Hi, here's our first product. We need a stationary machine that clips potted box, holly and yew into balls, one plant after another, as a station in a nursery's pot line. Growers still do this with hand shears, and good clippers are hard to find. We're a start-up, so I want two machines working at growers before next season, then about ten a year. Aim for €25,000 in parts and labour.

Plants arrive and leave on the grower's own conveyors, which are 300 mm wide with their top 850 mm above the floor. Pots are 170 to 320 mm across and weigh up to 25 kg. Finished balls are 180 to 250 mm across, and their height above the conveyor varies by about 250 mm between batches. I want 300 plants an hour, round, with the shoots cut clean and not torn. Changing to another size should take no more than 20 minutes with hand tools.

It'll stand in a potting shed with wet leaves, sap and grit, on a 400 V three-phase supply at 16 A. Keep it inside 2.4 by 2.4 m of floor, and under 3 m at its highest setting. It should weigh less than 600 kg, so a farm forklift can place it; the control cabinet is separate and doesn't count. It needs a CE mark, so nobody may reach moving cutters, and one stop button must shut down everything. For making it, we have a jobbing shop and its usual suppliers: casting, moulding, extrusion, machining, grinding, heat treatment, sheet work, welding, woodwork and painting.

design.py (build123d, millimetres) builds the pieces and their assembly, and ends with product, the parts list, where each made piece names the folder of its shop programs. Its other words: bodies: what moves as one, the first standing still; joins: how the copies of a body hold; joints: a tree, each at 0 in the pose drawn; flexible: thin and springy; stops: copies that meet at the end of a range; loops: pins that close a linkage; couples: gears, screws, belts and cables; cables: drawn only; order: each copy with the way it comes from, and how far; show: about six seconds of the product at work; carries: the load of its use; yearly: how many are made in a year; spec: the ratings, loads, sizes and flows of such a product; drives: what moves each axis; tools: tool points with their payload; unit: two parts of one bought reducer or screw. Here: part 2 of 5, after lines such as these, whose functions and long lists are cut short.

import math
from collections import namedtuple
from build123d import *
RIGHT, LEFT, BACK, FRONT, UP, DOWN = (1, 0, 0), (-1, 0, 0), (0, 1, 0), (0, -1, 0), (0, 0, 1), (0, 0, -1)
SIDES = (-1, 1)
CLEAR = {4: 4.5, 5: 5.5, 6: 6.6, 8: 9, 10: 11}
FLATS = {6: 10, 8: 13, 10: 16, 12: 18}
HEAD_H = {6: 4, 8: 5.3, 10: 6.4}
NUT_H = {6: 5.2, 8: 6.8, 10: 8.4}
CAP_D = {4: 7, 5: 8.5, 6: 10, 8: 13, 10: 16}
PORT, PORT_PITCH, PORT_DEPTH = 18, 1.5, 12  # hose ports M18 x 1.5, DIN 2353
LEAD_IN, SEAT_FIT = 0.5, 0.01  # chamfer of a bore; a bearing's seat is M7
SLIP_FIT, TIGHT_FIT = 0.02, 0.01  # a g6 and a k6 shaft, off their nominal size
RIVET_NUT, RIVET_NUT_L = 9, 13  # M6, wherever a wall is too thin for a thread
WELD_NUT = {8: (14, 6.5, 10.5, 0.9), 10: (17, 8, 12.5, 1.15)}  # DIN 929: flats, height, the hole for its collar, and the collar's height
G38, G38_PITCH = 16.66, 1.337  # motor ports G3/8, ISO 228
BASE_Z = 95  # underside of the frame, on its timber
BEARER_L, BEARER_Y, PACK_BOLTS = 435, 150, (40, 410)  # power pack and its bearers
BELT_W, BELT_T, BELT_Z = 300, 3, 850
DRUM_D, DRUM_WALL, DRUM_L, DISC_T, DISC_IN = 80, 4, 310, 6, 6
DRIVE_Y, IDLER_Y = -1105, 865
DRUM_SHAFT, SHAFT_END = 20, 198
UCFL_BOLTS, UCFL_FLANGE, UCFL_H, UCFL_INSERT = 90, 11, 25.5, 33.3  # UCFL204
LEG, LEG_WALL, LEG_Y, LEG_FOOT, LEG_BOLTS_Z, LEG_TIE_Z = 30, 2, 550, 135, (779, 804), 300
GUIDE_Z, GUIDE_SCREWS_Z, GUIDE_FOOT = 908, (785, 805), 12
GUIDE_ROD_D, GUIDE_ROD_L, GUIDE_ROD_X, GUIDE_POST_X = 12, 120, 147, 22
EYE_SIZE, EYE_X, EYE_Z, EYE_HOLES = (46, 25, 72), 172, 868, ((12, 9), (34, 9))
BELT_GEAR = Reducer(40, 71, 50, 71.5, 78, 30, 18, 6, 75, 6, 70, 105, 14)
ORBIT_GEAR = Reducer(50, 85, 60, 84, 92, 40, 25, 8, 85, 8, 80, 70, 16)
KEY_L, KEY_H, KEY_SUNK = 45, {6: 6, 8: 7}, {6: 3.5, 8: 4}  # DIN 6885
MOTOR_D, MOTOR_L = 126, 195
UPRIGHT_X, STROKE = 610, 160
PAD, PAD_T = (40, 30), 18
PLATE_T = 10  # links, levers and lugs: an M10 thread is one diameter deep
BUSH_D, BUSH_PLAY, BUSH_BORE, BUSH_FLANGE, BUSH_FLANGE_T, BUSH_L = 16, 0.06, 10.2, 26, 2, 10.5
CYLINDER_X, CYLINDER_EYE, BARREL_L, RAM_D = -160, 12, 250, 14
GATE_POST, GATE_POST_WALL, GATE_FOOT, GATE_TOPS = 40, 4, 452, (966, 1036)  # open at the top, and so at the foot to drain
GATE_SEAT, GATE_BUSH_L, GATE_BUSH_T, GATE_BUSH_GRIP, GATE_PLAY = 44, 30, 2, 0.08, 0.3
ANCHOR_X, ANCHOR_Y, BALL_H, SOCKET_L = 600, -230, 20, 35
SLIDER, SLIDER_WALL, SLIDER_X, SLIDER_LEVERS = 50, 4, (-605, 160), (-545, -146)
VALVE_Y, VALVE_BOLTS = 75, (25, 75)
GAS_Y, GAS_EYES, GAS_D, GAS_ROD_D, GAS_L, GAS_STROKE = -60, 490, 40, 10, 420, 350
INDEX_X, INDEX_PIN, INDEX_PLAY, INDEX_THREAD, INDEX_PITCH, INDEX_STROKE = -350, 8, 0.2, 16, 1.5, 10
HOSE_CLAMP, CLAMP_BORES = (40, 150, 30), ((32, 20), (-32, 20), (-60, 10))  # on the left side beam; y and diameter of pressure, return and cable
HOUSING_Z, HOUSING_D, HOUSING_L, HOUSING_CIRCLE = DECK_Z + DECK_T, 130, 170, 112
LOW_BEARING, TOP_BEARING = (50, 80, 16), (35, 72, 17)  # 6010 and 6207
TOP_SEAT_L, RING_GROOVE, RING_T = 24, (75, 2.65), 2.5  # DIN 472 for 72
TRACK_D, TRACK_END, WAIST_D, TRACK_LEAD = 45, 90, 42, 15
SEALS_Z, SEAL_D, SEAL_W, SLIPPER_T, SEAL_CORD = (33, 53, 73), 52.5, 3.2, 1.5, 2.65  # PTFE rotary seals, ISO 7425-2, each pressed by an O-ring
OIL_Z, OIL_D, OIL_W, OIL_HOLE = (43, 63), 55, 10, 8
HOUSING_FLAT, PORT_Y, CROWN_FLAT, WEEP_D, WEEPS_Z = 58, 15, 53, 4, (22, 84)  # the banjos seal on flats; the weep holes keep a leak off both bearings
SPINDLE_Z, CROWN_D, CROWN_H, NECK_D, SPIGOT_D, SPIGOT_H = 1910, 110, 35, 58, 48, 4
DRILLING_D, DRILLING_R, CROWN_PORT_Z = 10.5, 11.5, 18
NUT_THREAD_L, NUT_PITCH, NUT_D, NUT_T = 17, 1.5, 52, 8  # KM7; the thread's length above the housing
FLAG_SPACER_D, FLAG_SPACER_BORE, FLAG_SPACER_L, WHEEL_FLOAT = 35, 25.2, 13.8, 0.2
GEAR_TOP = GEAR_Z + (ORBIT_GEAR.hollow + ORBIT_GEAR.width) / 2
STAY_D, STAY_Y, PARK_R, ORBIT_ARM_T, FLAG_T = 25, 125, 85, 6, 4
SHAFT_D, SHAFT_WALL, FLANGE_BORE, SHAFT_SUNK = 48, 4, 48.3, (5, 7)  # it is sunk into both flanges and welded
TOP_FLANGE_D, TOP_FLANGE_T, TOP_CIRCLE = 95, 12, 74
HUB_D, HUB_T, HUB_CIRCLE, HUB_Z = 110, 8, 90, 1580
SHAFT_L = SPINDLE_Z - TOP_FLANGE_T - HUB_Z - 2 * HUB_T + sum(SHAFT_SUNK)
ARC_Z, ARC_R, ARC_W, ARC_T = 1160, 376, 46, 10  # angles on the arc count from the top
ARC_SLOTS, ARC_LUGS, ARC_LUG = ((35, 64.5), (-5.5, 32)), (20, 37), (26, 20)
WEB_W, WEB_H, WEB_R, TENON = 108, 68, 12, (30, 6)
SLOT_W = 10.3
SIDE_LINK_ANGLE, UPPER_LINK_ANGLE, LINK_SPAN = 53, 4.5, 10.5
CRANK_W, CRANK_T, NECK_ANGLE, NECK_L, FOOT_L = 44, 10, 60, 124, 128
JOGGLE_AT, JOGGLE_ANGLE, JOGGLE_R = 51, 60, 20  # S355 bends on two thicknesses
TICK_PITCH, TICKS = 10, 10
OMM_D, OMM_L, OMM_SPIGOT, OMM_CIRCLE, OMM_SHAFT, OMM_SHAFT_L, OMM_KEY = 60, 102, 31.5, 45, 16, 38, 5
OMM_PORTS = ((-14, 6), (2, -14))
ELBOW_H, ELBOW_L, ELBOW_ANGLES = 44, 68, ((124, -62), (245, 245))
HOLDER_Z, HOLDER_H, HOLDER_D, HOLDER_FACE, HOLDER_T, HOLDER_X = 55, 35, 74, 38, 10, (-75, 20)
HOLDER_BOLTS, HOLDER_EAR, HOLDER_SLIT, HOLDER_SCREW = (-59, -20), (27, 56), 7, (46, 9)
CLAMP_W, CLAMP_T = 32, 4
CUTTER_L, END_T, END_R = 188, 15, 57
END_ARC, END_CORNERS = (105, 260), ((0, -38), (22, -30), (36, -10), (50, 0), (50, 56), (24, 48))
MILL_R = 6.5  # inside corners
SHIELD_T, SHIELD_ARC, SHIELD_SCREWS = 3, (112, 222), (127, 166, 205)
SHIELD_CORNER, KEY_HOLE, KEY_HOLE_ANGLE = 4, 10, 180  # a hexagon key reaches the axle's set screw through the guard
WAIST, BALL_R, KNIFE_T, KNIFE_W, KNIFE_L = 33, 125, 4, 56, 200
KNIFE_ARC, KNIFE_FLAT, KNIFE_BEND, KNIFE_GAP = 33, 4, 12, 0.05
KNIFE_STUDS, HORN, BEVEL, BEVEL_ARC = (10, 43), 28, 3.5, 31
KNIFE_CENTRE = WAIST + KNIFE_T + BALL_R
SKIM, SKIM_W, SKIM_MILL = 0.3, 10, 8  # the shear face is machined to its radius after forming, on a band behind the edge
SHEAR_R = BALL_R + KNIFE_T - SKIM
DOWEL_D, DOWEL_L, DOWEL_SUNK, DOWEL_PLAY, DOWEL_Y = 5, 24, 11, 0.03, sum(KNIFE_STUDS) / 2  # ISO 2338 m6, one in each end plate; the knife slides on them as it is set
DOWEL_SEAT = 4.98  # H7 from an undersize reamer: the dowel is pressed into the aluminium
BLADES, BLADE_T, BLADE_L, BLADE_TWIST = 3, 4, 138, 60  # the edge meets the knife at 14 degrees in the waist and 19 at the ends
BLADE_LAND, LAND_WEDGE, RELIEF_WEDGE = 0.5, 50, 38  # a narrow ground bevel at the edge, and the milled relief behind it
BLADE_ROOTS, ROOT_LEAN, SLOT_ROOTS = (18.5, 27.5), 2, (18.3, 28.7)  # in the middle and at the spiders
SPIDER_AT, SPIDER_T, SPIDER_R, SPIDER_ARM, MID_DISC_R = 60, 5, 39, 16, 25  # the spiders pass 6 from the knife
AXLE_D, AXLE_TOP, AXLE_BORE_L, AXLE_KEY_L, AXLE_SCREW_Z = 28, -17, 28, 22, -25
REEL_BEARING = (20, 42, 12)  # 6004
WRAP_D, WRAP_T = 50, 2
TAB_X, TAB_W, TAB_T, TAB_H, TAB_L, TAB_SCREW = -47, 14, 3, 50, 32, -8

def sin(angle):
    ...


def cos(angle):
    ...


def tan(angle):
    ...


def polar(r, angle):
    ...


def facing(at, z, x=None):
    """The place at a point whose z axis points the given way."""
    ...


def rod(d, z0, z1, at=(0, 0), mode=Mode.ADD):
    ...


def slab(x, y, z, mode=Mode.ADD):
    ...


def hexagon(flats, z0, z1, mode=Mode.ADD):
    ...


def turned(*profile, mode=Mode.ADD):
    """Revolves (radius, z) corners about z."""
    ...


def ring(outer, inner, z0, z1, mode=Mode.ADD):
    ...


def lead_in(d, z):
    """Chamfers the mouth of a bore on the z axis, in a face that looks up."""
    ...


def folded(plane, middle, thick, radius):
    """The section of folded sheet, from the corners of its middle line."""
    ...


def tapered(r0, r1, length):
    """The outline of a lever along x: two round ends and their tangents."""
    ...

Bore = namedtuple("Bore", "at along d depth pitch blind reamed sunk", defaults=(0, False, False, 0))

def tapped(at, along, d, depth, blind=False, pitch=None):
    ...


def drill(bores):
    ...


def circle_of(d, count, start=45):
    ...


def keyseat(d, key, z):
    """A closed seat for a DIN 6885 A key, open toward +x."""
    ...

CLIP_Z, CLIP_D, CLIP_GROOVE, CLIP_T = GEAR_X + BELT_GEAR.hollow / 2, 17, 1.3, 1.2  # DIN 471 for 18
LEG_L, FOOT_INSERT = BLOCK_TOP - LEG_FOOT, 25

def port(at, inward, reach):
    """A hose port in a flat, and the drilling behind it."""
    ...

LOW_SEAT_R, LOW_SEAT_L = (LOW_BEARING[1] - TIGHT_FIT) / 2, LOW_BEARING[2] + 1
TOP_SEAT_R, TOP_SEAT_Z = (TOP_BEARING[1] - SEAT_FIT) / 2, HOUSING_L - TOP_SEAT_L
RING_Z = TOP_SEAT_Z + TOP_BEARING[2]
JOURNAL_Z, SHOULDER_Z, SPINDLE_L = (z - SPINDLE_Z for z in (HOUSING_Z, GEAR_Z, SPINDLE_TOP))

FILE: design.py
TRACK_Z, TOP_JOURNAL_Z, THREAD_Z = (JOURNAL_Z + LOW_SEAT_L + 1, JOURNAL_Z + TRACK_END), JOURNAL_Z + TOP_SEAT_Z, JOURNAL_Z + RING_Z
THREAD_R, SEAT_D, UNDERCUT = TOP_BEARING[0] / 2, ORBIT_GEAR.bore, (3, 1.2)
SPINDLE_KEY_Z, JOURNAL_END = SHOULDER_Z + ORBIT_GEAR.hollow / 2, THREAD_Z - UNDERCUT[0]
SPINDLE_LOW = [(SPIGOT_D / 2 - 1, -SPIGOT_H), (SPIGOT_D / 2, 1 - SPIGOT_H), (SPIGOT_D / 2, 0), (CROWN_D / 2 - 1, 0), (CROWN_D / 2, 1)]
LOW_JOURNAL_R, TOP_JOURNAL_R, WHEEL_SEAT_R = (LOW_BEARING[0] + TIGHT_FIT) / 2, (TOP_BEARING[0] + TIGHT_FIT) / 2, (SEAT_D - SLIP_FIT) / 2


def spindle_high(stock=0.0):
    """From the crown upward, with grinding stock on the journals and the seals' track. A shallow cone leads the seals onto the track."""
    low, track, top, cone = LOW_JOURNAL_R + stock, TRACK_D / 2 + stock, TOP_JOURNAL_R + stock, (TRACK_D - WAIST_D) / 2 / tan(TRACK_LEAD)
    return [(CROWN_D / 2, CROWN_H - 1), (CROWN_D / 2 - 1, CROWN_H), (NECK_D / 2, CROWN_H), (NECK_D / 2, JOURNAL_Z), (low, JOURNAL_Z), (low, TRACK_Z[0] - 1 - stock), (LOW_JOURNAL_R - 1, TRACK_Z[0]),
            (track, TRACK_Z[0]), (track, TRACK_Z[1] - stock / tan(TRACK_LEAD)), (WAIST_D / 2, TRACK_Z[1] + cone), (WAIST_D / 2, TOP_JOURNAL_Z), (top, TOP_JOURNAL_Z), (top, JOURNAL_END), (THREAD_R, THREAD_Z),
            (THREAD_R, SHOULDER_Z - 1.5), (THREAD_R - 1.5, SHOULDER_Z), (WHEEL_SEAT_R, SHOULDER_Z), (WHEEL_SEAT_R, SPINDLE_L - 1), (WHEEL_SEAT_R - 1, SPINDLE_L)]


PLUG, PLUG_PITCH, PLUG_L = 12, 1.5, 10  # DIN 906 M12 x 1.5
SPINDLE_HOLES = [tapped((0, 0, SPINDLE_L), DOWN, 10, 20, blind=True), *[tapped((*at, 0), UP, 8, 16, blind=True) for at in circle_of(TOP_CIRCLE, 4)]]
for side, z in zip(SIDES, OIL_Z):  # each oil groove feeds one drilling, which comes out at a port in the crown; the cross holes are countersunk to spare the seals
    SPINDLE_HOLES += [Bore((side * DRILLING_R, 0, -SPIGOT_H), UP, DRILLING_D, SPIGOT_H + JOURNAL_Z + z + 3, blind=True),
                      tapped((side * DRILLING_R, 0, -SPIGOT_H), UP, PLUG, PLUG_L + 2, pitch=PLUG_PITCH),
                      Bore((side * TRACK_D / 2, 0, JOURNAL_Z + z), (-side, 0, 0), OIL_HOLE - 2, TRACK_D / 2 - DRILLING_R, sunk=OIL_HOLE),
                      *port((side * CROWN_FLAT, 0, CROWN_PORT_Z), (-side, 0, 0), CROWN_FLAT - DRILLING_R)]


def make_spindle():
    with BuildPart() as spindle:
        turned((0, -SPIGOT_H), *SPINDLE_LOW, *spindle_high(), (0, SPINDLE_L))
        for side in SIDES:
            slab((side * CROWN_FLAT, side * CROWN_D), (-CROWN_D, CROWN_D), (0, CROWN_H), Mode.SUBTRACT)
        ring(NECK_D, 2 * (THREAD_R - UNDERCUT[1]), JOURNAL_END, THREAD_Z, Mode.SUBTRACT)
        turned((TOP_JOURNAL_R - LEAD_IN, JOURNAL_END), (TOP_JOURNAL_R + 1, JOURNAL_END), (TOP_JOURNAL_R + 1, JOURNAL_END - LEAD_IN - 1), mode=Mode.SUBTRACT)
        keyseat(SEAT_D, ORBIT_GEAR.key, SPINDLE_KEY_Z)
        drill(SPINDLE_HOLES)
    return spindle.part


ORBIT_ARM_HOLES = [tapped((PARK_R, 0, ORBIT_ARM_T), DOWN, 12, ORBIT_ARM_T, pitch=1)]


def make_orbit_torque_arm():
    with BuildPart() as arm:
        with BuildSketch():
            add(tapered(ORBIT_GEAR.circle / 2 + 13, 17, STAY_Y))
            Circle(ORBIT_GEAR.hub / 2 + 5, mode=Mode.SUBTRACT)
            with Locations(*circle_of(ORBIT_GEAR.circle, 4)):
                Circle(CLEAR[ORBIT_GEAR.screw] / 2, mode=Mode.SUBTRACT)
            with Locations((STAY_Y, 0)):
                Circle(CLEAR[10] / 2, mode=Mode.SUBTRACT)
        extrude(amount=ORBIT_ARM_T)
        drill(ORBIT_ARM_HOLES)
    return arm.part


STAY_L = GEAR_TOP - HOUSING_Z
STAY_HOLES = [tapped((0, 0, 0), UP, 10, 22, blind=True), tapped((0, 0, STAY_L), DOWN, 10, 22, blind=True)]


def make_torque_stay():
    with BuildPart() as stay:
        rod(STAY_D, 0, STAY_L)
        drill(STAY_HOLES)
    return stay.part


def make_flag_spacer():
    with BuildPart() as spacer:
        ring(FLAG_SPACER_D, FLAG_SPACER_BORE, 0, FLAG_SPACER_L)
    return spacer.part


def make_park_flag():
    with BuildPart() as flag:
        extrude(tapered(18, 10, PARK_R), FLAG_T)
        rod(CLEAR[10], 0, FLAG_T, mode=Mode.SUBTRACT)
    return flag.part


# ---- Hanging shaft and arc
TOP_FLANGE_HOLES = [Bore((*at, TOP_FLANGE_T), DOWN, CLEAR[8], TOP_FLANGE_T) for at in circle_of(TOP_CIRCLE, 4)]
FOOT_FLANGE_HOLES = [tapped((*at, HUB_T), DOWN, 8, HUB_T) for at in circle_of(HUB_CIRCLE, 4)]


def make_top_flange():
    with BuildPart() as flange:
        ring(TOP_FLANGE_D, FLANGE_BORE, 0, TOP_FLANGE_T)
        drill(TOP_FLANGE_HOLES)
    return flange.part


def make_hanging_shaft():
    with BuildPart() as shaft:
        ring(SHAFT_D, SHAFT_D - 2 * SHAFT_WALL, 0, SHAFT_L)
    return shaft.part


def make_foot_flange():
    with BuildPart() as flange:
        ring(HUB_D, FLANGE_BORE, 0, HUB_T)
        drill(FOOT_FLANGE_HOLES)
    return flange.part


def make_hub():
    with BuildPart() as hub:
        with BuildSketch():
            Circle(HUB_D / 2)
            Rectangle(TENON[0] + 0.4, ARC_T + 0.4, mode=Mode.SUBTRACT)
            with Locations(*circle_of(HUB_CIRCLE, 4)):
                Circle(CLEAR[8] / 2, mode=Mode.SUBTRACT)
        extrude(amount=HUB_T)
    return hub.part


def on_arc(angle, r=ARC_R):
    return polar(r, 90 + angle)


def arc_band(start, end, width):
    with BuildSketch() as band:
        SlotArc(Edge.make_three_point_arc(on_arc(start), on_arc((start + end) / 2), on_arc(end)), width)
    return band.sketch


def make_arc():
    """Its origin is the arc's centre, which lies on the orbit axis."""
    top = HUB_Z - ARC_Z
    with BuildPart() as arc:
        with BuildSketch():
            add(arc_band(0, ARC_SLOTS[0][1], ARC_W))
            with Locations((0, top)):
                Rectangle(WEB_W, top - ARC_R, align=(Align.CENTER, Align.MAX))
                with Locations((WEB_W / 2, 0)):
                    RectangleRounded(WEB_W / 2 + WEB_R, WEB_H, WEB_R, align=Align.MAX)
                Rectangle(TENON[0], 2 * TENON[1])
            for angle in ARC_LUGS:
                with Locations(Pos(on_arc(angle, ARC_R + ARC_W / 2)) * Rot(Z=angle)):
                    RectangleRounded(ARC_LUG[0], 2 * ARC_LUG[1], 6)
            for start, end in ARC_SLOTS:
                add(arc_band(start, end, SLOT_W), mode=Mode.SUBTRACT)
        extrude(amount=ARC_T)
    return arc.part


# A cranked link's origin is its first bolt, on the arc's middle plane; x runs down the neck
SECOND_BOLT = (on_arc(SIDE_LINK_ANGLE - LINK_SPAN) - on_arc(SIDE_LINK_ANGLE)).rotate(Axis.Z, NECK_ANGLE)
JOGGLE, HEAD_Z = ARC_T / 2 + CRANK_T + HOLDER_FACE, -(ARC_T + CRANK_T) / 2
CRANK_SECTION = [(-NECK_L, HEAD_Z), (JOGGLE_AT, HEAD_Z), (JOGGLE_AT + JOGGLE / tan(JOGGLE_ANGLE), HEAD_Z + JOGGLE), (NECK_L + FOOT_L, HEAD_Z + JOGGLE)]
CRANK_HOLES = [tapped((at.X, at.Y, -ARC_T / 2), DOWN, 10, CRANK_T) for at in (Vector(0, 0), SECOND_BOLT)]


def crank_outline(neck):
    knee, half = Vector(neck, 0), CRANK_W / 2
    heel = half * tan(NECK_ANGLE / 2)
    foot = Pos(knee) * Rot(Z=NECK_ANGLE)
    with BuildSketch() as outline:
        Polygon((0, -half), (neck + heel, -half), knee + polar(FOOT_L, NECK_ANGLE) + polar(half, NECK_ANGLE - 90), knee + polar(FOOT_L, NECK_ANGLE) + polar(half, NECK_ANGLE + 90),
                (neck - heel, half), (0, half), align=None)
        fillet(outline.vertices().sort_by_distance((neck + heel, -half))[0], 20)
        fillet(outline.vertices().sort_by_distance((neck - heel, half))[0], 8)
        SlotCenterPoint(SECOND_BOLT / 2, SECOND_BOLT, CRANK_W)
        with Locations(foot * Pos(FOOT_L, 0)):
            Circle(half)
        with Locations(foot * Pos(FOOT_L / 2, 0)):
            SlotCenterToCenter(FOOT_L, SLOT_W, mode=Mode.SUBTRACT)
        with Locations(*[foot * Pos(FOOT_L - (k + 0.5) * TICK_PITCH, half) for k in range(TICKS)]):  # the scale for the reach
            Rectangle(1, 1, rotation=45, mode=Mode.SUBTRACT)
    return outline.sketch


def make_cranked_link():
    with BuildPart() as link:
        extrude(folded(Plane.XZ, CRANK_SECTION, CRANK_T, JOGGLE_R), 2 * FOOT_L, both=True)
        extrude(crank_outline(NECK_L), JOGGLE, both=True, mode=Mode.INTERSECT)
        drill(CRANK_HOLES)
    return link.part


# ---- Cutter
def make_clamp_plate():
    with BuildPart() as plate:
        with BuildSketch():
            SlotCenterPoint((sum(HOLDER_BOLTS) / 2, 0), (HOLDER_BOLTS[1], 0), CLAMP_W)
            with Locations(*[(x, 0) for x in HOLDER_BOLTS]):
                Circle(CLEAR[10] / 2, mode=Mode.SUBTRACT)
        extrude(amount=CLAMP_T)
    return plate.part


def holder_outline():
    with BuildSketch() as outline:
        Circle(HOLDER_D / 2)
        with Locations((HOLDER_X[0], -HOLDER_FACE)):
            Rectangle(HOLDER_X[1] - HOLDER_X[0], HOLDER_T, align=(Align.MIN, Align.MIN))
        Rectangle(*HOLDER_EAR, align=(Align.CENTER, Align.MIN))
        fillet([v for v in outline.vertices() if abs(math.hypot(v.X, v.Y) - HOLDER_D / 2) < 0.01 and abs(v.Y) > 1], MILL_R)
    return outline.sketch


EAR_T = (HOLDER_EAR[0] - HOLDER_SLIT) / 2
HOLDER_HOLES = [*[tapped((x, -HOLDER_FACE, 0), BACK, 10, depth) for x, depth in zip(HOLDER_BOLTS, (HOLDER_T, HOLDER_T + 12))],
                *[Bore((HOLDER_EAR[0] / 2, HOLDER_SCREW[0], up * HOLDER_SCREW[1]), LEFT, CLEAR[6], EAR_T) for up in SIDES],
                *[tapped((-HOLDER_EAR[0] / 2, HOLDER_SCREW[0], up * HOLDER_SCREW[1]), RIGHT, 6, EAR_T) for up in SIDES]]


def make_motor_holder():
    with BuildPart() as holder:
        extrude(holder_outline(), HOLDER_H / 2, both=True)
        rod(OMM_D, -HOLDER_H, HOLDER_H, mode=Mode.SUBTRACT)
        lead_in(OMM_D, HOLDER_H / 2)
        slab((-HOLDER_SLIT / 2, HOLDER_SLIT / 2), (0, HOLDER_EAR[1]), (-HOLDER_H, HOLDER_H), Mode.SUBTRACT)
        drill(HOLDER_HOLES)
    return holder.part


def end_outline():
    start, end = END_ARC
    with BuildSketch() as outline:
        with BuildLine():
            ThreePointArc(polar(END_R, start), polar(END_R, (start + end) / 2), polar(END_R, end))
            Polyline(polar(END_R, end), *END_CORNERS, polar(END_R, start))
        make_face()
        fillet([outline.vertices().sort_by_distance(END_CORNERS[k])[0] for k in (0, 2, 5)], MILL_R)
    return outline.sketch


SEAT_X, STUD_DEPTH = END_CORNERS[3][0], 13
EDGE_HOLES = [*[tapped(polar(END_R, angle) + (0, 0, -END_T / 2), polar(1, angle + 180), 5, 11, blind=True) for angle in SHIELD_SCREWS],
              *[tapped((SEAT_X, y, -END_T / 2), LEFT, 6, STUD_DEPTH, blind=True) for y in KNIFE_STUDS],
              Bore((SEAT_X, DOWEL_Y, -END_T / 2), LEFT, DOWEL_SEAT, DOWEL_SUNK + 1, blind=True, reamed=True)]
MOTOR_SCREWS, REGISTER_D, SPIGOT_DEPTH, SHAFT_HOLE = circle_of(OMM_CIRCLE, 3, 60), OMM_SPIGOT + 0.05, 5.5, 22
TOP_END_HOLES = [*EDGE_HOLES, tapped((TAB_X, TAB_SCREW, 0), DOWN, 5, END_T)]


def make_motor_end_plate():
    with BuildPart() as plate:
        extrude(end_outline(), END_T, dir=DOWN)
        rod(REGISTER_D, 0, -SPIGOT_DEPTH, mode=Mode.SUBTRACT)
        lead_in(REGISTER_D, 0)
        rod(SHAFT_HOLE, 0, -END_T, mode=Mode.SUBTRACT)
        for at in MOTOR_SCREWS:
            rod(CLEAR[6], 0, -END_T, at, Mode.SUBTRACT)
        drill(TOP_END_HOLES)
    return plate.part


LIP_D, REEL_SEAT = 36, REEL_BEARING[1] - SEAT_FIT


def make_bearing_end_plate():
    with BuildPart() as plate:
        extrude(end_outline(), END_T, dir=DOWN)
        rod(REEL_SEAT, 0, -REEL_BEARING[2], mode=Mode.SUBTRACT)
        lead_in(REEL_SEAT, 0)
        rod(LIP_D, 0, -END_T, mode=Mode.SUBTRACT)
        drill(EDGE_HOLES)
    return plate.part


END_MIDDLES = (-END_T / 2, END_T / 2 - CUTTER_L)
KEY_WAY = Bore(polar(END_R + SHIELD_T, KEY_HOLE_ANGLE) + (0, 0, AXLE_SCREW_Z), polar(1, KEY_HOLE_ANGLE + 180), KEY_HOLE, SHIELD_T + 0.5)
SHIELD_HOLES = [Bore(polar(END_R + SHIELD_T, angle) + (0, 0, z), polar(1, angle + 180), CLEAR[5], SHIELD_T + 0.5) for angle in SHIELD_SCREWS for z in END_MIDDLES]


def make_reel_guard():
    with BuildPart() as guard:
        with BuildSketch(Plane(origin=(0, 0, 0), x_dir=polar(1, SHIELD_ARC[0]), z_dir=polar(1, SHIELD_ARC[0] - 90))):
            with Locations((END_R, 0)):
                Rectangle(SHIELD_T, CUTTER_L, align=(Align.MIN, Align.MAX))
        revolve(axis=Axis.Z, revolution_arc=SHIELD_ARC[1] - SHIELD_ARC[0])
        fillet([edge for edge in guard.edges().filter_by(GeomType.LINE) if abs(edge.length - SHIELD_T) < 0.01], SHIELD_CORNER)
        drill([*SHIELD_HOLES, KEY_WAY])
    return guard.part


# The knife's origin is the middle of the reel. Each end turns back into a flat tab with a horn that lifts the shoots
TAB_FACE = KNIFE_CENTRE - (BALL_R + KNIFE_T) * cos(KNIFE_ARC) + KNIFE_FLAT * sin(KNIFE_ARC) + KNIFE_BEND * (1 - cos(KNIFE_ARC))
TAB_START = (BALL_R + KNIFE_T + KNIFE_BEND) * sin(KNIFE_ARC) + KNIFE_FLAT * cos(KNIFE_ARC)
KNIFE_HOLES = [*[Bore((TAB_FACE + KNIFE_T, y, end * (CUTTER_L - END_T) / 2), LEFT, CLEAR[6], KNIFE_T) for y in KNIFE_STUDS for end in SIDES],
               *[Bore((TAB_FACE + KNIFE_T, DOWEL_Y, end * (CUTTER_L - END_T) / 2), LEFT, DOWEL_D + DOWEL_PLAY, KNIFE_T, reamed=True) for end in SIDES]]
BEVEL_TIP = BEVEL + 1.5
BEVEL_PATH = BALL_R + BEVEL - BEVEL_TIP  # the bevel on the ball's side leaves a land of 0.2 once the shear face is skimmed
SKIM_PATH = SHEAR_R + SKIM_MILL / 2


def knife_outline(half):
    """x runs along the knife and y across it."""
    horn = KNIFE_L / 2 - TAB_START - 5
    with BuildSketch() as outline:
        Polygon((0, 0), (half - horn, 0), (half - 3, -HORN), (half, -HORN), (half, KNIFE_W), (0, KNIFE_W), align=None)
        mirror(about=Plane.YZ)
    return outline.sketch


def make_knife():
    r, centre = BALL_R + KNIFE_T / 2, Vector(KNIFE_CENTRE, 0)
    with BuildPart() as knife:
        with BuildSketch(Plane.XZ):
            with BuildLine():
                bow = ThreePointArc(centre + polar(r, 180 + KNIFE_ARC), centre + polar(r, 180), centre + polar(r, 180 - KNIFE_ARC))
                for end, at in zip(SIDES, (bow @ 0, bow @ 1)):
                    flat = Line(at, at + polar(KNIFE_FLAT, end * (90 - KNIFE_ARC)))
                    turn = TangentArc(flat @ 1, (TAB_FACE + KNIFE_T / 2, end * TAB_START), tangent=flat % 1)
                    Line(turn @ 1, (TAB_FACE + KNIFE_T / 2, end * KNIFE_L / 2))
            trace(line_width=KNIFE_T)
        extrude(amount=KNIFE_W, both=True)
        extrude(Plane((0, 0, 0), x_dir=UP, z_dir=LEFT) * knife_outline(KNIFE_L / 2), KNIFE_CENTRE, dir=RIGHT, mode=Mode.INTERSECT)
        with BuildSketch(Plane.XY.moved(Pos(KNIFE_CENTRE, 0, 0) * Rot(Y=-BEVEL_ARC))):
            Polygon((-BEVEL_PATH, BEVEL_TIP), (-BEVEL_PATH - BEVEL_TIP - 1, -1), (-BEVEL_PATH, -1), align=None)
        revolve(axis=Axis((KNIFE_CENTRE, 0, 0), BACK), revolution_arc=2 * BEVEL_ARC, mode=Mode.SUBTRACT)
        with Locations(*[facing((KNIFE_CENTRE - BEVEL_PATH * cos(BEVEL_ARC), -1, end * BEVEL_PATH * sin(BEVEL_ARC)), BACK) for end in SIDES]):
            Cone(BEVEL_TIP + 0.99, 0, BEVEL_TIP + 0.99, align=(Align.CENTER, Align.CENTER, Align.MIN), mode=Mode.SUBTRACT)
        with BuildSketch(Plane.XY.moved(Pos(KNIFE_CENTRE, 0, 0) * Rot(Y=-KNIFE_ARC))):
            with Locations((-SHEAR_R, SKIM_W)):
                Rectangle(2 * SKIM, SKIM_W + 1, align=Align.MAX)
        revolve(axis=Axis((KNIFE_CENTRE, 0, 0), BACK), revolution_arc=2 * KNIFE_ARC, mode=Mode.SUBTRACT)
        with Locations(*[facing((KNIFE_CENTRE - SKIM_PATH * cos(KNIFE_ARC), 0, end * SKIM_PATH * sin(KNIFE_ARC)), BACK) for end in SIDES]):
            rod(SKIM_MILL - 0.02, -1, SKIM_W, mode=Mode.SUBTRACT)
        drill(KNIFE_HOLES)
    return knife.part


def reel_radius(z):
    """The hourglass that the blades sweep."""
    return KNIFE_CENTRE - math.sqrt((SHEAR_R + KNIFE_GAP) ** 2 - z ** 2)


def twist(z):
    return BLADE_TWIST * z / BLADE_L


def blade_half(r):
    """Half a blade's thickness, as a plane across the reel cuts it at that radius."""
    return BLADE_T / 2 * math.hypot(1, r * math.radians(twist(1)))


def twisted_strip(length):
    """The blades' strip before it is trimmed: a section across the reel, screwed along it."""
    corners = [(r, side * blade_half(r)) for r, side in ((AXLE_D / 2, -1), (END_R, -1), (END_R, 1), (AXLE_D / 2, 1))]
    section = Pos(0, 0, -length / 2) * Rot(Z=twist(-length / 2)) * Face(Wire.make_polygon(corners))
    return Solid.extrude_linear_with_rotation(section, (0, 0, 0), (0, 0, length), twist(length))


def blade_bevels(z):
    """As a plane across the reel cuts the blade: the edge on the leading face, the end of the ground bevel, and the heel on the trailing face."""
    r = reel_radius(z)
    half = blade_half(r)
    edge = Vector(math.sqrt(r ** 2 - half ** 2), half, z)
    shoulder = edge - Vector(1 / tan(LAND_WEDGE), 1) * BLADE_LAND
    return [at.rotate(Axis.Z, twist(z)) for at in (edge, shoulder, shoulder - Vector(1 / tan(RELIEF_WEDGE), 1) * (2 * half - BLADE_LAND))]


def make_blade():
    """Its origin is the middle of the reel, and its +y face leads. The edge is ground in the welded reel, which lies on its own journal and socket."""
    (waist, end), half, seat = BLADE_ROOTS, BLADE_L / 2, SPIDER_AT - SPIDER_T
    with BuildPart() as blade:
        add(twisted_strip(BLADE_L))
        with BuildSketch(Plane.XZ) as root:  # trimmed along the die's stroke
            with BuildLine():
                ThreePointArc((end, -seat), (waist, 0), (end, seat))
                Polyline((end, seat), (end - ROOT_LEAN, half + 1), (0, half + 1), (0, -half - 1), (end - ROOT_LEAN, -half - 1), (end, -seat))
            make_face()
        extrude(root.sketch, END_R, both=True, mode=Mode.SUBTRACT)
        sections = []
        for z in [k * (half + 1) / 7 for k in range(-7, 8)]:
            edge, shoulder, heel = blade_bevels(z)
            ahead, behind, outward = edge + (edge - shoulder) * 3, heel + (heel - shoulder) / 2, polar(WAIST, twist(z))
            sections.append(Face(Wire.make_polygon([ahead, shoulder, behind, behind + outward, ahead + outward])))
        loft(sections, mode=Mode.SUBTRACT)
    return blade.part


def blade_slot(r):
    """The width of a square cut that takes the twisted blade out to that radius."""
    return round(2 * blade_half(r) + r * math.radians(twist(SPIDER_T)) + 0.2, 1)


def make_reel_spider():
    with BuildPart() as spider:
        with BuildSketch():
            Circle(MID_DISC_R)
            with PolarLocations(SPIDER_R / 2, BLADES, twist(SPIDER_AT)):
                Rectangle(SPIDER_R, SPIDER_ARM)
            with PolarLocations(SLOT_ROOTS[1], BLADES, twist(SPIDER_AT)):
                Rectangle(SPIDER_R, blade_slot(SPIDER_R), align=(Align.MIN, Align.CENTER), mode=Mode.SUBTRACT)
            Circle(AXLE_D / 2 + 0.1, mode=Mode.SUBTRACT)
        extrude(amount=SPIDER_T)
    return spider.part


def make_reel_disc():
    with BuildPart() as disc:
        with BuildSketch():
            Circle(MID_DISC_R)
            with PolarLocations(SLOT_ROOTS[0], BLADES):
                Rectangle(MID_DISC_R, blade_slot(MID_DISC_R), align=(Align.MIN, Align.CENTER), mode=Mode.SUBTRACT)
            Circle(AXLE_D / 2 + 0.1, mode=Mode.SUBTRACT)
        extrude(amount=SPIDER_T)
    return disc.part


AXLE_FOOT = END_T - CUTTER_L  # the shoulder on the bearing
AXLE_END, AXLE_KEY_R = AXLE_FOOT - REEL_BEARING[2] - 1, OMM_SHAFT / 2 + 2.3
AXLE_JOURNAL_R = (REEL_BEARING[0] + TIGHT_FIT) / 2
AXLE_PROFILE = [(AXLE_JOURNAL_R - 1, AXLE_END), (AXLE_JOURNAL_R, AXLE_END + 1), (AXLE_JOURNAL_R, AXLE_FOOT), (AXLE_D / 2 - 1, AXLE_FOOT), (AXLE_D / 2, AXLE_FOOT + 1),
                (AXLE_D / 2, AXLE_TOP - 0.5), (AXLE_D / 2 - 0.5, AXLE_TOP)]
AXLE_HOLES = [tapped((-AXLE_D / 2, 0, AXLE_SCREW_Z), RIGHT, 6, (AXLE_D - OMM_SHAFT) / 2 + 1)]


def make_reel_axle():
    with BuildPart() as axle:
        turned((0, AXLE_END), *AXLE_PROFILE, (0, AXLE_TOP))
        drill([Bore((0, 0, AXLE_TOP), DOWN, OMM_SHAFT, AXLE_BORE_L, blind=True), *AXLE_HOLES])
        lead_in(OMM_SHAFT, AXLE_TOP)
        slab((0, AXLE_KEY_R), (-OMM_KEY / 2, OMM_KEY / 2), (AXLE_TOP, AXLE_TOP - AXLE_KEY_L), Mode.SUBTRACT)
    return axle.part


def make_wrap_washer():
    with BuildPart() as washer:
        ring(WRAP_D, AXLE_D + 0.2, 0, WRAP_T)
    return washer.part


TAB_SECTION = [(TAB_T / 2, TAB_H), (TAB_T / 2, TAB_T / 2), (TAB_L, TAB_T / 2)]


def tab_outline(upright):
    """x runs along the tab's foot, from the holder's plate."""
    slot = HOLDER_FACE - HOLDER_T + TAB_SCREW
    with BuildSketch() as outline:
        SlotCenterPoint((0, 0), (TAB_L - TAB_W / 2, 0), TAB_W)
        Rectangle(upright, TAB_W, align=(Align.MAX, Align.CENTER))
        with Locations((slot + 2, 0)):
            SlotCenterToCenter(5, CLEAR[5], mode=Mode.SUBTRACT)
    return outline.sketch


def make_setting_tab():
    """Bears on the holder's plate, so that a cutter goes back at the same angle."""
    with BuildPart() as tab:
        extrude(folded(Plane.XZ, TAB_SECTION, TAB_T, TAB_T), TAB_W / 2, both=True)
        extrude(tab_outline(TAB_H), TAB_H, mode=Mode.INTERSECT)
    return tab.part


# ---- Standard parts
def hex_bolt(d, length):
    with BuildPart() as bolt:
        hexagon(FLATS[d], 0, HEAD_H[d])
        turned((0, 0), (FLATS[d] * 0.58, 0), (FLATS[d] * 0.58, HEAD_H[d] - d / 10), (FLATS[d] / 2 - 0.1, HEAD_H[d]), (0, HEAD_H[d]), mode=Mode.INTERSECT)
        rod(d, -length, 0)
    return bolt.part


def cap_screw(d, length):
    with BuildPart() as screw:
        rod(CAP_D[d], 0, d)
        rod(d, -length, 0)
        hexagon(d - 1 - (d > 6), d / 2, d, Mode.SUBTRACT)
    return screw.part


SUNK_HEAD = 11.2  # ISO 10642 M5


def make_sunk_screw():
    with BuildPart() as screw:
        turned((0, -25), (2.5, -25), (2.5, 2.5 - SUNK_HEAD / 2), (SUNK_HEAD / 2, 0), (0, 0))
        hexagon(3, -2.3, 0, Mode.SUBTRACT)
    return screw.part


def plain_pin(d, length):
    with BuildPart() as pin:
        rod(d, 0, length)
        chamfer(pin.edges().filter_by(GeomType.CIRCLE).sort_by(Axis.Z)[-1], d / 10)
    return pin.part


def set_screw(d, length):
    with BuildPart() as screw:
        rod(d, -length, 0)
        hexagon(d / 2, -d / 2, 0, Mode.SUBTRACT)
    return screw.part


def nut(d, height=None):
    with BuildPart() as hexnut:
        hexagon(FLATS[d], 0, height or NUT_H[d])
        rod(d, 0, 2 * d, mode=Mode.SUBTRACT)
    return hexnut.part


def weld_nut(d):
    flats, height, hole, collar = WELD_NUT[d]
    with BuildPart() as hexnut:
        hexagon(flats, 0, height)
        rod(hole - 0.1, -collar, 0)
        rod(d, -collar, height, mode=Mode.SUBTRACT)
    return hexnut.part


def lock_nut(d):
    with BuildPart() as hexnut:
        hexagon(FLATS[d], 0, NUT_H[d])
        rod(FLATS[d] - 1, 0, NUT_H[d] + 0.3 * d)
        rod(d, 0, 2 * d, mode=Mode.SUBTRACT)
    return hexnut.part


def plain_ring(inner, outer, height):
    with BuildPart() as washer:
        ring(outer, inner, 0, height)
    return washer.part


def make_flange_screw():
    with BuildPart() as screw:
        rod(14.2, 0, 1.5)
        hexagon(FLATS[6], 0, 6.6)
        rod(6, -16, 0)
    return screw.part


def make_rivet_nut():
    with BuildPart() as sleeve:
        ring(RIVET_NUT, 6, -RIVET_NUT_L, 0)  # without the flush rim and the bead that grip the wall
    return sleeve.part


def make_coach_screw():
    with BuildPart() as screw:
        hexagon(17, 0, 7)
        turned((0, 0), (5, 0), (5, -120), (0.3, -130), (0, -130))
    return screw.part


def make_circlip():
    with BuildPart() as clip:
        ring(CLIP_D + 5, CLIP_D, 0, CLIP_T)
        for side in SIDES:
            rod(4.6, 0, CLIP_T, (11.2, side * 3.6))
            rod(2, 0, CLIP_T, (11.2, side * 3.6), Mode.SUBTRACT)
        slab((0, CLIP_D), (-1.5, 1.5), (0, CLIP_T), Mode.SUBTRACT)
    return clip.part

def key(width):
    with BuildPart() as feather:
        with BuildSketch():
            SlotOverall(KEY_L, width)
        extrude(amount=KEY_H[width])
    return feather.part


def bearing_inner(size):
    return plain_ring(size[0], size[0] + 0.32 * (size[1] - size[0]), size[2])


def bearing_outer(size):
    """The outer ring with its balls and seals."""
    inner, outer, width = size[0] / 2 + 0.16 * (size[1] - size[0]) + 0.05, size[1] / 2, size[2]
    face = outer - 0.13 * (size[1] - size[0])
    with BuildPart() as race:
        turned((inner, 0.3), (face, 0.3), (face, 0), (outer, 0), (outer, width), (face, width), (face, width - 0.3), (inner, width - 0.3))
    return race.part


def make_union_seal():
    return plain_ring(TRACK_D - SLIP_FIT, TRACK_D + 2 * SLIPPER_T, SEAL_W - 0.2)


def make_seal_energiser():
    with BuildPart() as seal:
        Torus(TRACK_D / 2 + SLIPPER_T + SEAL_CORD / 2, SEAL_CORD / 2)
    return seal.part


def make_bore_circlip():
    r = RING_GROOVE[0] / 2
    with BuildPart() as clip:
        ring(2 * r, 2 * r - 11, 0, RING_T)
        for side in SIDES:
            rod(7, 0, RING_T, (r - 5, side * 9))
            rod(3, 0, RING_T, (r - 5, side * 9), Mode.SUBTRACT)
        slab((0, r), (-5.5, 5.5), (0, RING_T), Mode.SUBTRACT)
    return clip.part


def make_spindle_nut():
    with BuildPart() as locknut:
        turned((THREAD_R, 0), (NUT_D / 2 - 4, 0), (NUT_D / 2, 2.3), (NUT_D / 2, NUT_T), (THREAD_R, NUT_T))
        with PolarLocations(NUT_D / 2, 4):
            Box(4, 5, 3 * NUT_T, mode=Mode.SUBTRACT)
    return locknut.part


RIBS = 0.08  # a plug's ribs stand 1 over the tube's inside and fold back; drawn as folded


def tube_plug(width, wall):
    with BuildPart() as plug:
        with BuildSketch():
            RectangleRounded(width, width, 2 * wall)
        extrude(amount=4)
        with BuildSketch():
            RectangleRounded(width - 2 * wall + RIBS, width - 2 * wall + RIBS, wall + RIBS / 2)
        extrude(amount=-12)
    return plug.part


def make_levelling_foot():
    """Its origin is the end of the leg."""
    drop = LEG_FOOT - BASE_Z
    with BuildPart() as foot:
        with BuildSketch():
            RectangleRounded(LEG - 2 * LEG_WALL + RIBS, LEG - 2 * LEG_WALL + RIBS, LEG_WALL + RIBS / 2)
        extrude(amount=FOOT_INSERT)
        slab((-LEG / 2, LEG / 2), (-LEG / 2, LEG / 2), (-4, 0))
        turned((0, -drop), (38, -drop), (38, 7 - drop), (14, 20 - drop), (6, 22 - drop), (6, 0), (0, 0))
    return foot.part


def clamp_lever(stud):
    with BuildPart() as lever:
        turned((0, -stud), (5, -stud), (5, 0), (8, 0), (8, 9), (11, 10), (11, 30), (8, 34), (0, 34))
        with Locations(Pos(0, 0, 22) * Rot(Y=76)):
            Cone(8.5, 6.5, 85, align=(Align.CENTER, Align.CENTER, Align.MIN))
            with Locations((0, 0, 84)):
                Sphere(8)
    return lever.part


def make_index_plunger():
    """Its origin is the seat of its collar. The spring and the switch inside are not drawn."""
    with BuildPart() as body:
        rod(INDEX_THREAD, -PAD_T - SLIDER_WALL, 0)
        hexagon(19, 0, 8)
        rod(16, 8, 30)
        with Locations(facing((0, 0, 22), RIGHT)):
            rod(8, 0, 18)
        rod(INDEX_PIN + 0.05, -PAD_T - SLIDER_WALL, 30, mode=Mode.SUBTRACT)
        rod(INDEX_PIN + 3.2, -INDEX_STROKE - 4, 0, mode=Mode.SUBTRACT)
    return body.part


def make_index_pin():
    tip = -PAD_T - SLIDER_WALL - INDEX_STROKE + 1
    with BuildPart() as pin:
        turned((0, tip), (INDEX_PIN / 2 - 1, tip), (INDEX_PIN / 2, tip + 1), (INDEX_PIN / 2, 30.5), (8, 30.5), (8, 42), (15, 46), (15, 52), (0, 55))
        rod(INDEX_PIN + 3, -INDEX_STROKE - 4, -INDEX_STROKE)
    return pin.part


def make_hose_clamp():
    """Its two halves lie on a pad, with x along the beam and y up."""
    thick, long, high = HOSE_CLAMP
    with BuildPart() as clamp:
        slab((-long / 2, long / 2), (-high / 2, high / 2), (0, thick))
        drill([Bore((0, 0, thick), DOWN, CLEAR[10], thick), *[Bore((-y, high / 2, thick / 2), FRONT, d, high) for y, d in CLAMP_BORES]])
    return clamp.part


def make_height_screw():
    """Its origin is the tip."""
    with BuildPart() as screw:
        rod(12, 0, 55)
        with Locations((0, 0, 62)):
            Sphere(13)
        with Locations(Pos(0, 0, 62) * Rot(Y=70)):
            rod(9, 0, 105)
    return screw.part


# ---- Conveyor units
def make_belt():
    with BuildPart() as belt:
        with BuildSketch(Plane.YZ):
            SlotCenterToCenter(IDLER_Y - DRIVE_Y, DRUM_D + 2 * BELT_T)
            SlotCenterToCenter(IDLER_Y - DRIVE_Y, DRUM_D, mode=Mode.SUBTRACT)
        extrude(amount=BELT_W / 2, both=True)
    return belt.part


def make_flange_bearing():
    with BuildPart() as housing:
        for end in (0, 180):
            extrude(Rot(Z=end) * tapered(30, 11.5, UCFL_BOLTS / 2), UCFL_FLANGE)
        turned((0, 0), (29.5, 0), (28, UCFL_H - 2), (26, UCFL_H), (0, UCFL_H))
        with Locations(Pos(0, 0, 17) * Rot(Z=45) * Rot(Y=90)):  # grease nipple
            rod(7, 20, 38)
        rod(29.1, 0, UCFL_H, mode=Mode.SUBTRACT)
        for end in SIDES:
            rod(12, 0, UCFL_H, (end * UCFL_BOLTS / 2, 0), Mode.SUBTRACT)
    return housing.part


INSERT_SCREW_Z = UCFL_INSERT - 4


def make_bearing_insert():
    with BuildPart() as insert:
        ring(29, DRUM_SHAFT, UCFL_INSERT - 31, UCFL_INSERT)
        drill([Bore((0, 14.5, INSERT_SCREW_Z), FRONT, 6, 6)])
    return insert.part


def reducer_housing(g):
    """The output axis is x, and the worm lies above it along y, with its flange toward +y."""
    w, rim = g.width / 2, g.width / 2 - 13
    worm = facing((0, 0, g.centres), BACK)
    with BuildPart() as housing:
        slab((-rim, rim), (7 - g.half, g.half - 7), (7 - g.half, g.top - 8))
        for side in SIDES:
            slab((side * rim, side * w), (3 - g.half, g.half - 3), (3 - g.half, g.top - 3))
            for end in SIDES:  # feet at the corners, with their bolt holes
                for z, way in ((g.top, -1), (-g.half, 1)):
                    slab((side * (rim - 1), side * w), (end * (g.half - 24), end * g.half), (z, z + way * 24))
                    drill([Bore((side * (w - 6), end * (g.half - 15), z), (0, 0, way), 6.5, 8), Bore((side * (w - 6), end * g.half, z + way * 15), (0, -end, 0), 6.5, 8)])
        for k in range(-2, 3):  # cooling ribs
            slab((8 * k - 1.2, 8 * k + 1.2), (8 - g.half, g.half - 8), (0, g.top - 1))
            slab((8 * k - 1.2, 8 * k + 1.2), (1 - g.half, 0), (9 - g.half, 0))
        rod(17, 0, g.top + 3, (0, 18))
        with Locations((0, 18, 0)):
            hexagon(6, g.top - 2, g.top + 3, Mode.SUBTRACT)
        with Locations(worm):
            rod(54, -g.half - 2, 0)
            for at in circle_of(58, 3, 0):
                rod(10, -g.half - 2, 10 - g.half, at)
                rod(4, -g.half - 2, 4 - g.half, at, Mode.SUBTRACT)
            rod(58, 0, g.flange_at - 8)
            rod(g.flange, g.flange_at - 8, g.flange_at)
            if g is BELT_GEAR:
                for at in circle_of(g.flange - 20, 4):
                    rod(10, g.flange_at - 13, g.flange_at - 8, at)
                slab((-g.flange / 2 + 4, g.flange / 2 - 4), (-1.5, 1.5), (g.flange_at - 12, g.flange_at - 8))  # the flange's rib
            else:
                rod(OMM_SPIGOT, g.flange_at - SPIGOT_DEPTH, g.flange_at, mode=Mode.SUBTRACT)
            rod(47, -g.half - 2, 2 - g.half, mode=Mode.SUBTRACT)
            rod(18.2, -g.half, 30, mode=Mode.SUBTRACT)
            rod(26.2, 30, g.flange_at, mode=Mode.SUBTRACT)
        with Locations(facing((0, 0, 0), RIGHT, BACK)):
            rod(2 * g.centres - 14, -14, 14, mode=Mode.SUBTRACT)
            rod(g.hub + 0.2, -w, w, mode=Mode.SUBTRACT)
            drill([Bore((*at, side * w), (0, 0, -side), g.screw, 14) for side in SIDES for at in circle_of(g.circle, 4)])
    return housing.part


def reducer_wheel(g):
    """The bronze wheel on its hollow shaft, along z; the keyway is toward +x."""
    with BuildPart() as wheel:
        ring(g.hub, g.bore, -g.hollow / 2, g.hollow / 2)
        ring(2 * g.centres - 19, g.bore, -10, 10)
        slab((0, g.bore / 2 - KEY_SUNK[g.key] + KEY_H[g.key] + 0.3), (-g.key / 2, g.key / 2), (-g.hollow, g.hollow), Mode.SUBTRACT)
    return wheel.part


def reducer_worm(g):
    with BuildPart() as worm:
        rod(18, 6 - g.half, 31)
        rod(26, 31, g.flange_at - 6)
        rod(g.input, g.flange_at - 40, g.flange_at, mode=Mode.SUBTRACT)
        if g is ORBIT_GEAR:
            slab((0, AXLE_KEY_R), (-OMM_KEY / 2, OMM_KEY / 2), (g.flange_at - 40, g.flange_at), Mode.SUBTRACT)
    return worm.part


def make_reducer_cap():
    with BuildPart() as cap:
        rod(47, 0, 4)
    return cap.part


def make_belt_motor():
    """Frame 71 with a B14 flange, along z; the terminal box is toward -y."""
    r, cowl = MOTOR_D / 2, 122
    with BuildPart() as motor:
        turned((0, 0), (BELT_GEAR.flange / 2, 0), (BELT_GEAR.flange / 2, 7), (49, 9), (54, 30), (54, 36), (50, 36), (50, cowl), (r, cowl), (r, MOTOR_L - 28), (r - 4, MOTOR_L - 8), (r - 14, MOTOR_L), (0, MOTOR_L))
        with BuildSketch(Plane.XY.offset(38)):
            with PolarLocations(55, 24, 7.5):
                Rectangle(13, 2.5)
        extrude(amount=cowl - 38)
        for at in circle_of(2 * r - 14, 4, 0):  # lugs of the tie bolts
            rod(13, 24, 52, at)
            rod(7, 20, 24, at)
        ring(MOTOR_D + 2, MOTOR_D - 1.2, cowl + 30, cowl + 31.5, Mode.SUBTRACT)  # the cowl's seam, and its screws
        for angle in (60, 180, 300):
            with Locations(facing(polar(r - 1, angle - 15) + (0, 0, cowl + 8), polar(1, angle - 15))):
                rod(8, 0, 4)
        for side in SIDES:  # ribs of the end shield
            slab((side * 45, side * 52), (-1.5, 1.5), (0, 24))
        slab((-33, 33), (-r - 32, -40), (50, 120))
        rod(62, 40, 110, mode=Mode.SUBTRACT)
        rod(15.2, 0, 140, mode=Mode.SUBTRACT)
    return motor.part


def make_belt_motor_rotor():
    with BuildPart() as rotor:
        rod(BELT_GEAR.input, -30, 0)
        rod(15, 0, 138)
        rod(61, 45, 105)
    return rotor.part


def make_guide_bracket():
    """x points away from the conveyor's side, and z counts from the rod."""
    low, neck = GUIDE_SCREWS_Z[0] - 12 - GUIDE_Z, GUIDE_POST_X
    with BuildPart() as bracket:
        with BuildSketch(Plane.XZ):
            Polygon((0, low), (GUIDE_FOOT, low), (GUIDE_FOOT, -88), (neck + 9, -66), (neck + 9, 13), (neck - 9, 13), (neck - 9, -60), (0, -74), align=None)  # the neck is fully out below the belt's top, clear of a pot of 320
        extrude(amount=12, both=True)
        slab((neck - 5, neck + 5), (-12, -6), (-60, -16), Mode.SUBTRACT)
        drill([Bore((neck + 9, 0, 0), LEFT, GUIDE_ROD_D, 18), Bore((neck, 0, 13), DOWN, 6, 13), *[Bore((GUIDE_FOOT, 0, z - GUIDE_Z), LEFT, CLEAR[6], GUIDE_FOOT) for z in GUIDE_SCREWS_Z]])
    return bracket.part


def make_rail_clamp():
    """Its origin is the end of the guide rod; the jaws take a round side rail."""
    with BuildPart() as clamp:
        turned((0, -22), (12, -22), (15, -14), (15, -4), (10, 8), (10, 20), (GUIDE_ROD_D / 2, 20), (GUIDE_ROD_D / 2, 0), (0, 0))
        drill([Bore((0, 20, -17), FRONT, 13, 40)])
    return clamp.part


def make_photocell():
    with BuildPart() as cell:
        Box(*EYE_SIZE, align=Align.MIN)
        fillet(cell.edges().filter_by(Axis.Z), 2)
        drill([*[Bore((x, 0, z), BACK, 4, 12) for x, z in EYE_HOLES], Bore((0, EYE_SIZE[1] / 2, 42), RIGHT, 18, 1)])
        top, middle = EYE_SIZE[2], EYE_SIZE[1] / 2
        slab((2, EYE_SIZE[0] - 2), (2, EYE_SIZE[1] - 2), (top - 0.5, top), Mode.SUBTRACT)  # the panel, with its dial and two lamps
        rod(10, top - 1, top + 0.5, (11, middle))
        slab((7, 15), (middle - 0.6, middle + 0.6), (top - 0.5, top + 1), Mode.SUBTRACT)
        for side in SIDES:
            rod(4, top - 1, top + 0.5, (27, middle + side * 4))
        for y in (0, EYE_SIZE[1]):  # the seam of the case
            slab((0, EYE_SIZE[0]), (y - 0.5, y + 0.5), (top - 21, top - 20), Mode.SUBTRACT)
    return cell.part


def make_photocell_cover():
    with BuildPart() as cover:
        slab((0, 14), (0, EYE_SIZE[1]), (-8, EYE_SIZE[2]))
        with Locations(facing((0, EYE_SIZE[1] / 2, 8), RIGHT)):
            rod(18, 14, 26)
    return cover.part


def make_reflector():
    with BuildPart() as reflector:
        with BuildSketch():
            RectangleRounded(50, 60, 4)
        extrude(amount=6)
    return reflector.part


# ---- Centring and gate units
def rod_eye():
    with Locations(facing((0, 0, 0), BACK)):
        rod(28, -CYLINDER_EYE / 2, CYLINDER_EYE / 2)
        rod(BUSH_BORE, -CYLINDER_EYE, CYLINDER_EYE, mode=Mode.SUBTRACT)


def make_cylinder_barrel():
    """Its origin is the base eye, and the ram leaves toward +z; ports and switches are toward +x."""
    with BuildPart() as barrel:
        rod(35, 24, BARREL_L)
        rod(11, 8, 24)
        rod_eye()
        for z in (34, BARREL_L - 14):
            with Locations(facing((0, 0, z), RIGHT)):
                rod(17, 10, 36)
        for z in (52, 52 + STROKE - 12):
            slab((15, 25), (-5, 5), (z, z + 24))
        rod(25, 38, BARREL_L - 25, mode=Mode.SUBTRACT)
        rod(RAM_D + 0.1, 38, BARREL_L, mode=Mode.SUBTRACT)
    return barrel.part


def make_cylinder_ram():
    """Its origin is the rod eye. It is drawn fully out."""
    piston = UPRIGHT_X + CYLINDER_X - BARREL_L + 25
    with BuildPart() as ram:
        rod(RAM_D, 22, piston)
        rod(11, 8, 22)
        rod(24.9, piston, piston + BARREL_L - 63 - STROKE)
        rod_eye()
    return ram.part


def make_gas_spring():
    """Its origin is the eye, and the rod leaves toward +z."""
    with BuildPart() as tube:
        rod(GAS_D, 24, GAS_L)
        rod(11, 8, 24)
        rod_eye()
        rod(GAS_D - 4, 30, 45 + GAS_STROKE, mode=Mode.SUBTRACT)
        rod(GAS_ROD_D + 0.1, 30, GAS_L, mode=Mode.SUBTRACT)
    return tube.part


def make_gas_spring_rod():
    with BuildPart() as ram:
        rod(GAS_ROD_D, 8, GAS_L)
        rod(GAS_D - 4.1, GAS_L - 15, GAS_L)
        rod_eye()
    return ram.part


def make_grease_nipple():
    with BuildPart() as nipple:
        hexagon(7, 0, 3)
        turned((0, -5), (3, -5), (3, 3), (2.2, 4), (2.2, 6), (3.25, 7.5), (2, 10), (0, 10))
    return nipple.part


def make_gate_bush():
    with BuildPart() as bush:
        ring(GATE_SEAT + GATE_BUSH_GRIP, GATE_POST + GATE_PLAY, GATE_BUSH_T - GATE_BUSH_L, 0)
        ring(52, GATE_POST + GATE_PLAY, 0, GATE_BUSH_T)
    return bush.part


def make_ball_stud():
    """A spanner takes the hexagon under the ball."""
    with BuildPart() as stud:
        rod(10, -PLATE_T, 0)
        hexagon(13, 0, 5)
        rod(8, 5, BALL_H - 4)
        with Locations((0, 0, BALL_H)):
            Sphere(8)
    return stud.part


def make_ball_socket():
    """Its origin is the ball, and the shank points to +x."""
    with BuildPart() as socket:
        Sphere(12)
        with Locations(facing((0, 0, 0), RIGHT)):
            rod(16, 0, SOCKET_L)
            rod(10, SOCKET_L - 20, SOCKET_L, mode=Mode.SUBTRACT)
        Sphere(8.05, mode=Mode.SUBTRACT)
        rod(13, -20, 0, mode=Mode.SUBTRACT)
    return socket.part


TIE_ROD_L = 230


def make_tie_rod():
    with BuildPart() as tie:
        rod(10, -TIE_ROD_L, 0)
    return tie.part


# ---- Hydraulics
OMM_SCREW_DEPTH, OMM_PORT_DEPTH = 13, 13


def make_oil_motor():
    """Miniature orbital motor: spigot 31.5, three M6 on a 45 circle, two G3/8 ports in the end."""
    with BuildPart() as motor:
        rod(OMM_D, 0, OMM_L)
        chamfer(motor.edges().sort_by(Axis.Z)[-1], 1.5)
        rod(OMM_SPIGOT, -5, 0)
        for z in (74, 80):  # seams of the gear set
            turned((OMM_D / 2 - 0.6, z), (OMM_D / 2 + 1, z - 1.3), (OMM_D / 2 + 1, z + 1.3), mode=Mode.SUBTRACT)
        for at in ((21, 3), (6, 21), (-17, -14)):  # sunk tie screws
            rod(10, OMM_L - 5, OMM_L, at, Mode.SUBTRACT)
            rod(8, OMM_L - 5, OMM_L - 1, at)
        drill([*[Bore((*at, 0), UP, 6, OMM_SCREW_DEPTH) for at in MOTOR_SCREWS], *[Bore((*at, OMM_L), DOWN, G38, OMM_PORT_DEPTH) for at in OMM_PORTS]])
        for at in OMM_PORTS:
            rod(8, 78, OMM_L, at, Mode.SUBTRACT)
        turned((0, -5), (OMM_SHAFT / 2 + 0.05, -5), (OMM_SHAFT / 2 + 0.05, 4), (14.1, 4), (14.1, 60), (6, 60), (6, 73), (19, 73), (19, 81), (0, 81), mode=Mode.SUBTRACT)
    return motor.part


def make_oil_motor_shaft():
    """Output shaft with its key, the distributor, the drive link and the gear."""
    r, half_key = (OMM_SHAFT - 0.02) / 2, (OMM_KEY - 0.03) / 2  # at the low limits of h7 and h9
    with BuildPart() as shaft:
        turned((0, -OMM_SHAFT_L), (r - 1, -OMM_SHAFT_L), (r, 1 - OMM_SHAFT_L), (r, 4.1), (14, 4.1), (14, 59.9), (5, 59.9), (5, 73.1), (17, 73.1), (17, 80.9), (0, 80.9))
        with BuildSketch(Plane.YZ):
            with Locations((0, 10 - OMM_SHAFT_L)):
                SlotOverall(16, 2 * half_key, rotation=90)
        extrude(amount=OMM_SHAFT / 2 + 2)
    return shaft.part


def ferrule(z):
    """The crimped sleeve of a hose end, from z upward."""
    rod(15, z, z + 6)
    rod(21, z + 6, z + 11)
    with BuildSketch(Plane.XY.offset(z + 11)) as crimped:
        RegularPolygon(10.7, 8)
    add(extrude(crimped.sketch, 31, mode=Mode.PRIVATE))
    rod(17.2, z + 14, z + 42, mode=Mode.SUBTRACT)


def make_hose_elbow():
    """Adapter, swivel nut, bent tube and ferrule; the hose leaves toward +x."""
    with BuildPart() as elbow:
        rod(G38, -10, 0)
        hexagon(21, 0, 6)
        rod(16, 6, 9)
        hexagon(19, 9, 24)
        with BuildLine(Plane.XZ) as bend:
            FilletPolyline((0, 24), (0, ELBOW_H), (ELBOW_L - 42, ELBOW_H), radius=15)
        with BuildSketch(Plane.XY.offset(24)):
            Circle(5.5)
        sweep(path=bend.wire())
        with Locations(facing((0, 0, ELBOW_H), RIGHT)):
            ferrule(ELBOW_L - 42)
        with BuildLine(Plane.XZ) as way:
            FilletPolyline((0, -10), (0, ELBOW_H), (ELBOW_L, ELBOW_H), radius=15)
        with BuildSketch(Plane.XY.offset(-10)):
            Circle(4)
        sweep(path=way.wire(), mode=Mode.SUBTRACT)
    return elbow.part


BANJO_OUT, BANJO_L = 14, 52


def make_banjo_elbow():
    """The hose leaves toward +x."""
    with BuildPart() as elbow:
        rod(PORT, -10, 0)
        rod(24, 0, 2)  # its sealing ring
        slab((-11, 11), (-11, 11), (2, BANJO_OUT + 11))
        hexagon(17, BANJO_OUT + 11, BANJO_OUT + 16)
        with Locations(facing((0, 0, BANJO_OUT), RIGHT)):
            ferrule(BANJO_L - 42)
            rod(OIL_HOLE, 0, BANJO_L, mode=Mode.SUBTRACT)
        rod(OIL_HOLE + 1, -10, BANJO_OUT + 5, mode=Mode.SUBTRACT)
    return elbow.part


COILS_Y, COIL_Z, PLUG_AT = (-50, 0, 50), -44, (-81, -88)
P_PORT, T_PORT = (-44, 95, -75), (-125, 50, 0)  # the mouths of the pressure and return fittings
JUNCTION_Y, JUNCTION_Z, JUNCTION_SOCKETS = -90, -85, (-63, -46, -29, -12)


def make_valve_block():
    """Its origin is on the head rail's outer face: a manifold with solenoid valves for reels, orbit and bypass. Their plugs are wired to the junction box on its end."""
    with BuildPart() as block:
        slab((-75, 0), (-VALVE_Y, P_PORT[1] + 20), (-25, 18))
        for y in COILS_Y:
            slab((-62, -12), (y - 22, y + 22), (-62, -25))
            slab((PLUG_AT[0] - 14, PLUG_AT[0] + 14), (y - 14, y + 14), (PLUG_AT[1], COIL_Z))
            with Locations(facing((0, y, COIL_Z), LEFT)):
                rod(34, 62, 100)
                rod(20, 100, 108)
        for mouth, out in ((P_PORT, DOWN), (T_PORT, LEFT)):
            with Locations(facing(mouth, out)):
                hexagon(22, -50, -33)
                rod(24, -33, 0)
                rod(20.2, -26, 0, mode=Mode.SUBTRACT)
        for y in COILS_Y[:2]:  # the knobs of the two flow controls
            with Locations(facing((0, y, 0), LEFT)):
                hexagon(22, 75, 92)
                rod(12, 92, 105)
                rod(26, 105, 122)
        for y in (-55, -20, 20, 55):
            rod(19, 18, 50, (-45, y))
        slab((-75, 0), (JUNCTION_Y - 15, -VALVE_Y), (JUNCTION_Z + 10, 18))
        for x in JUNCTION_SOCKETS:
            rod(14, JUNCTION_Z, JUNCTION_Z + 10, (x, JUNCTION_Y))
        for x in JUNCTION_SOCKETS[1::2]:
            with Locations(facing((x, JUNCTION_Y - 15, 0), FRONT)):
                rod(14, 0, 10)
        drill([Bore((0, y - VALVE_Y, 0), LEFT, 10, 20) for y in VALVE_BOLTS])
    return block.part


PACK_TANK, PACK_FOOT = (330, 480, 330), 5


def make_power_pack():
    """Tank with the pump inside, motor, return filter, cooler, filler, gauge and the clamp's pressure switch."""
    w, depth, h = PACK_TANK
    span = (PACK_BOLTS[1] - PACK_BOLTS[0]) / 2
    with BuildPart() as pack:
        slab((-w / 2, w / 2), (-depth / 2, depth / 2), (PACK_FOOT, h))
        fillet(pack.edges().filter_by(Axis.Z), 15)
        slab((3 - w / 2, w / 2 - 3), (12 - depth / 2, depth / 2 - 12), (PACK_FOOT + 3, h - 6), Mode.SUBTRACT)
        for end in SIDES:
            slab((-span - 16, span + 16), (end * BEARER_Y - 25, end * BEARER_Y + 25), (0, PACK_FOOT))
            for side in SIDES:
                rod(CLEAR[10], 0, PACK_FOOT, (side * span, end * BEARER_Y), Mode.SUBTRACT)
        with Locations((0, 80, h)):
            rod(250, 0, 18)
            rod(170, 18, 260)
            rod(200, 250, 340)
            slab((-140, -80), (-55, 55), (90, 200))
            rod(85, -130, 0)
        with BuildSketch(Plane((0, 80, h + 40))):
            with PolarLocations(90, 24):
                Rectangle(18, 3)
        extrude(amount=210)
        slab((-140, 140), (depth / 2, depth / 2 + 60), (40, h - 10))
        with Locations(facing((0, depth / 2 + 60, h / 2 + 15), BACK)):
            rod(250, 0, 40)
        rod(90, h, h + 60, (-80, -150))
        rod(60, h, h + 45, (10, -190))
        slab((60, 130), (-190, -90), (h, h + 60))
        with Locations(facing((95, -190, h + 35), FRONT)):
            rod(50, 0, 25)
        with Locations(facing((95, -90, h + 35), BACK)):
            hexagon(24, 0, 12)
            rod(23, 12, 45)
    return pack.part


# ---- Electrics
def make_park_switch():
    with BuildPart() as switch:
        rod(12, -45, 0)
        rod(9, -58, -45)
    return switch.part


GLAND_THREAD = 20  # M20 x 1.5
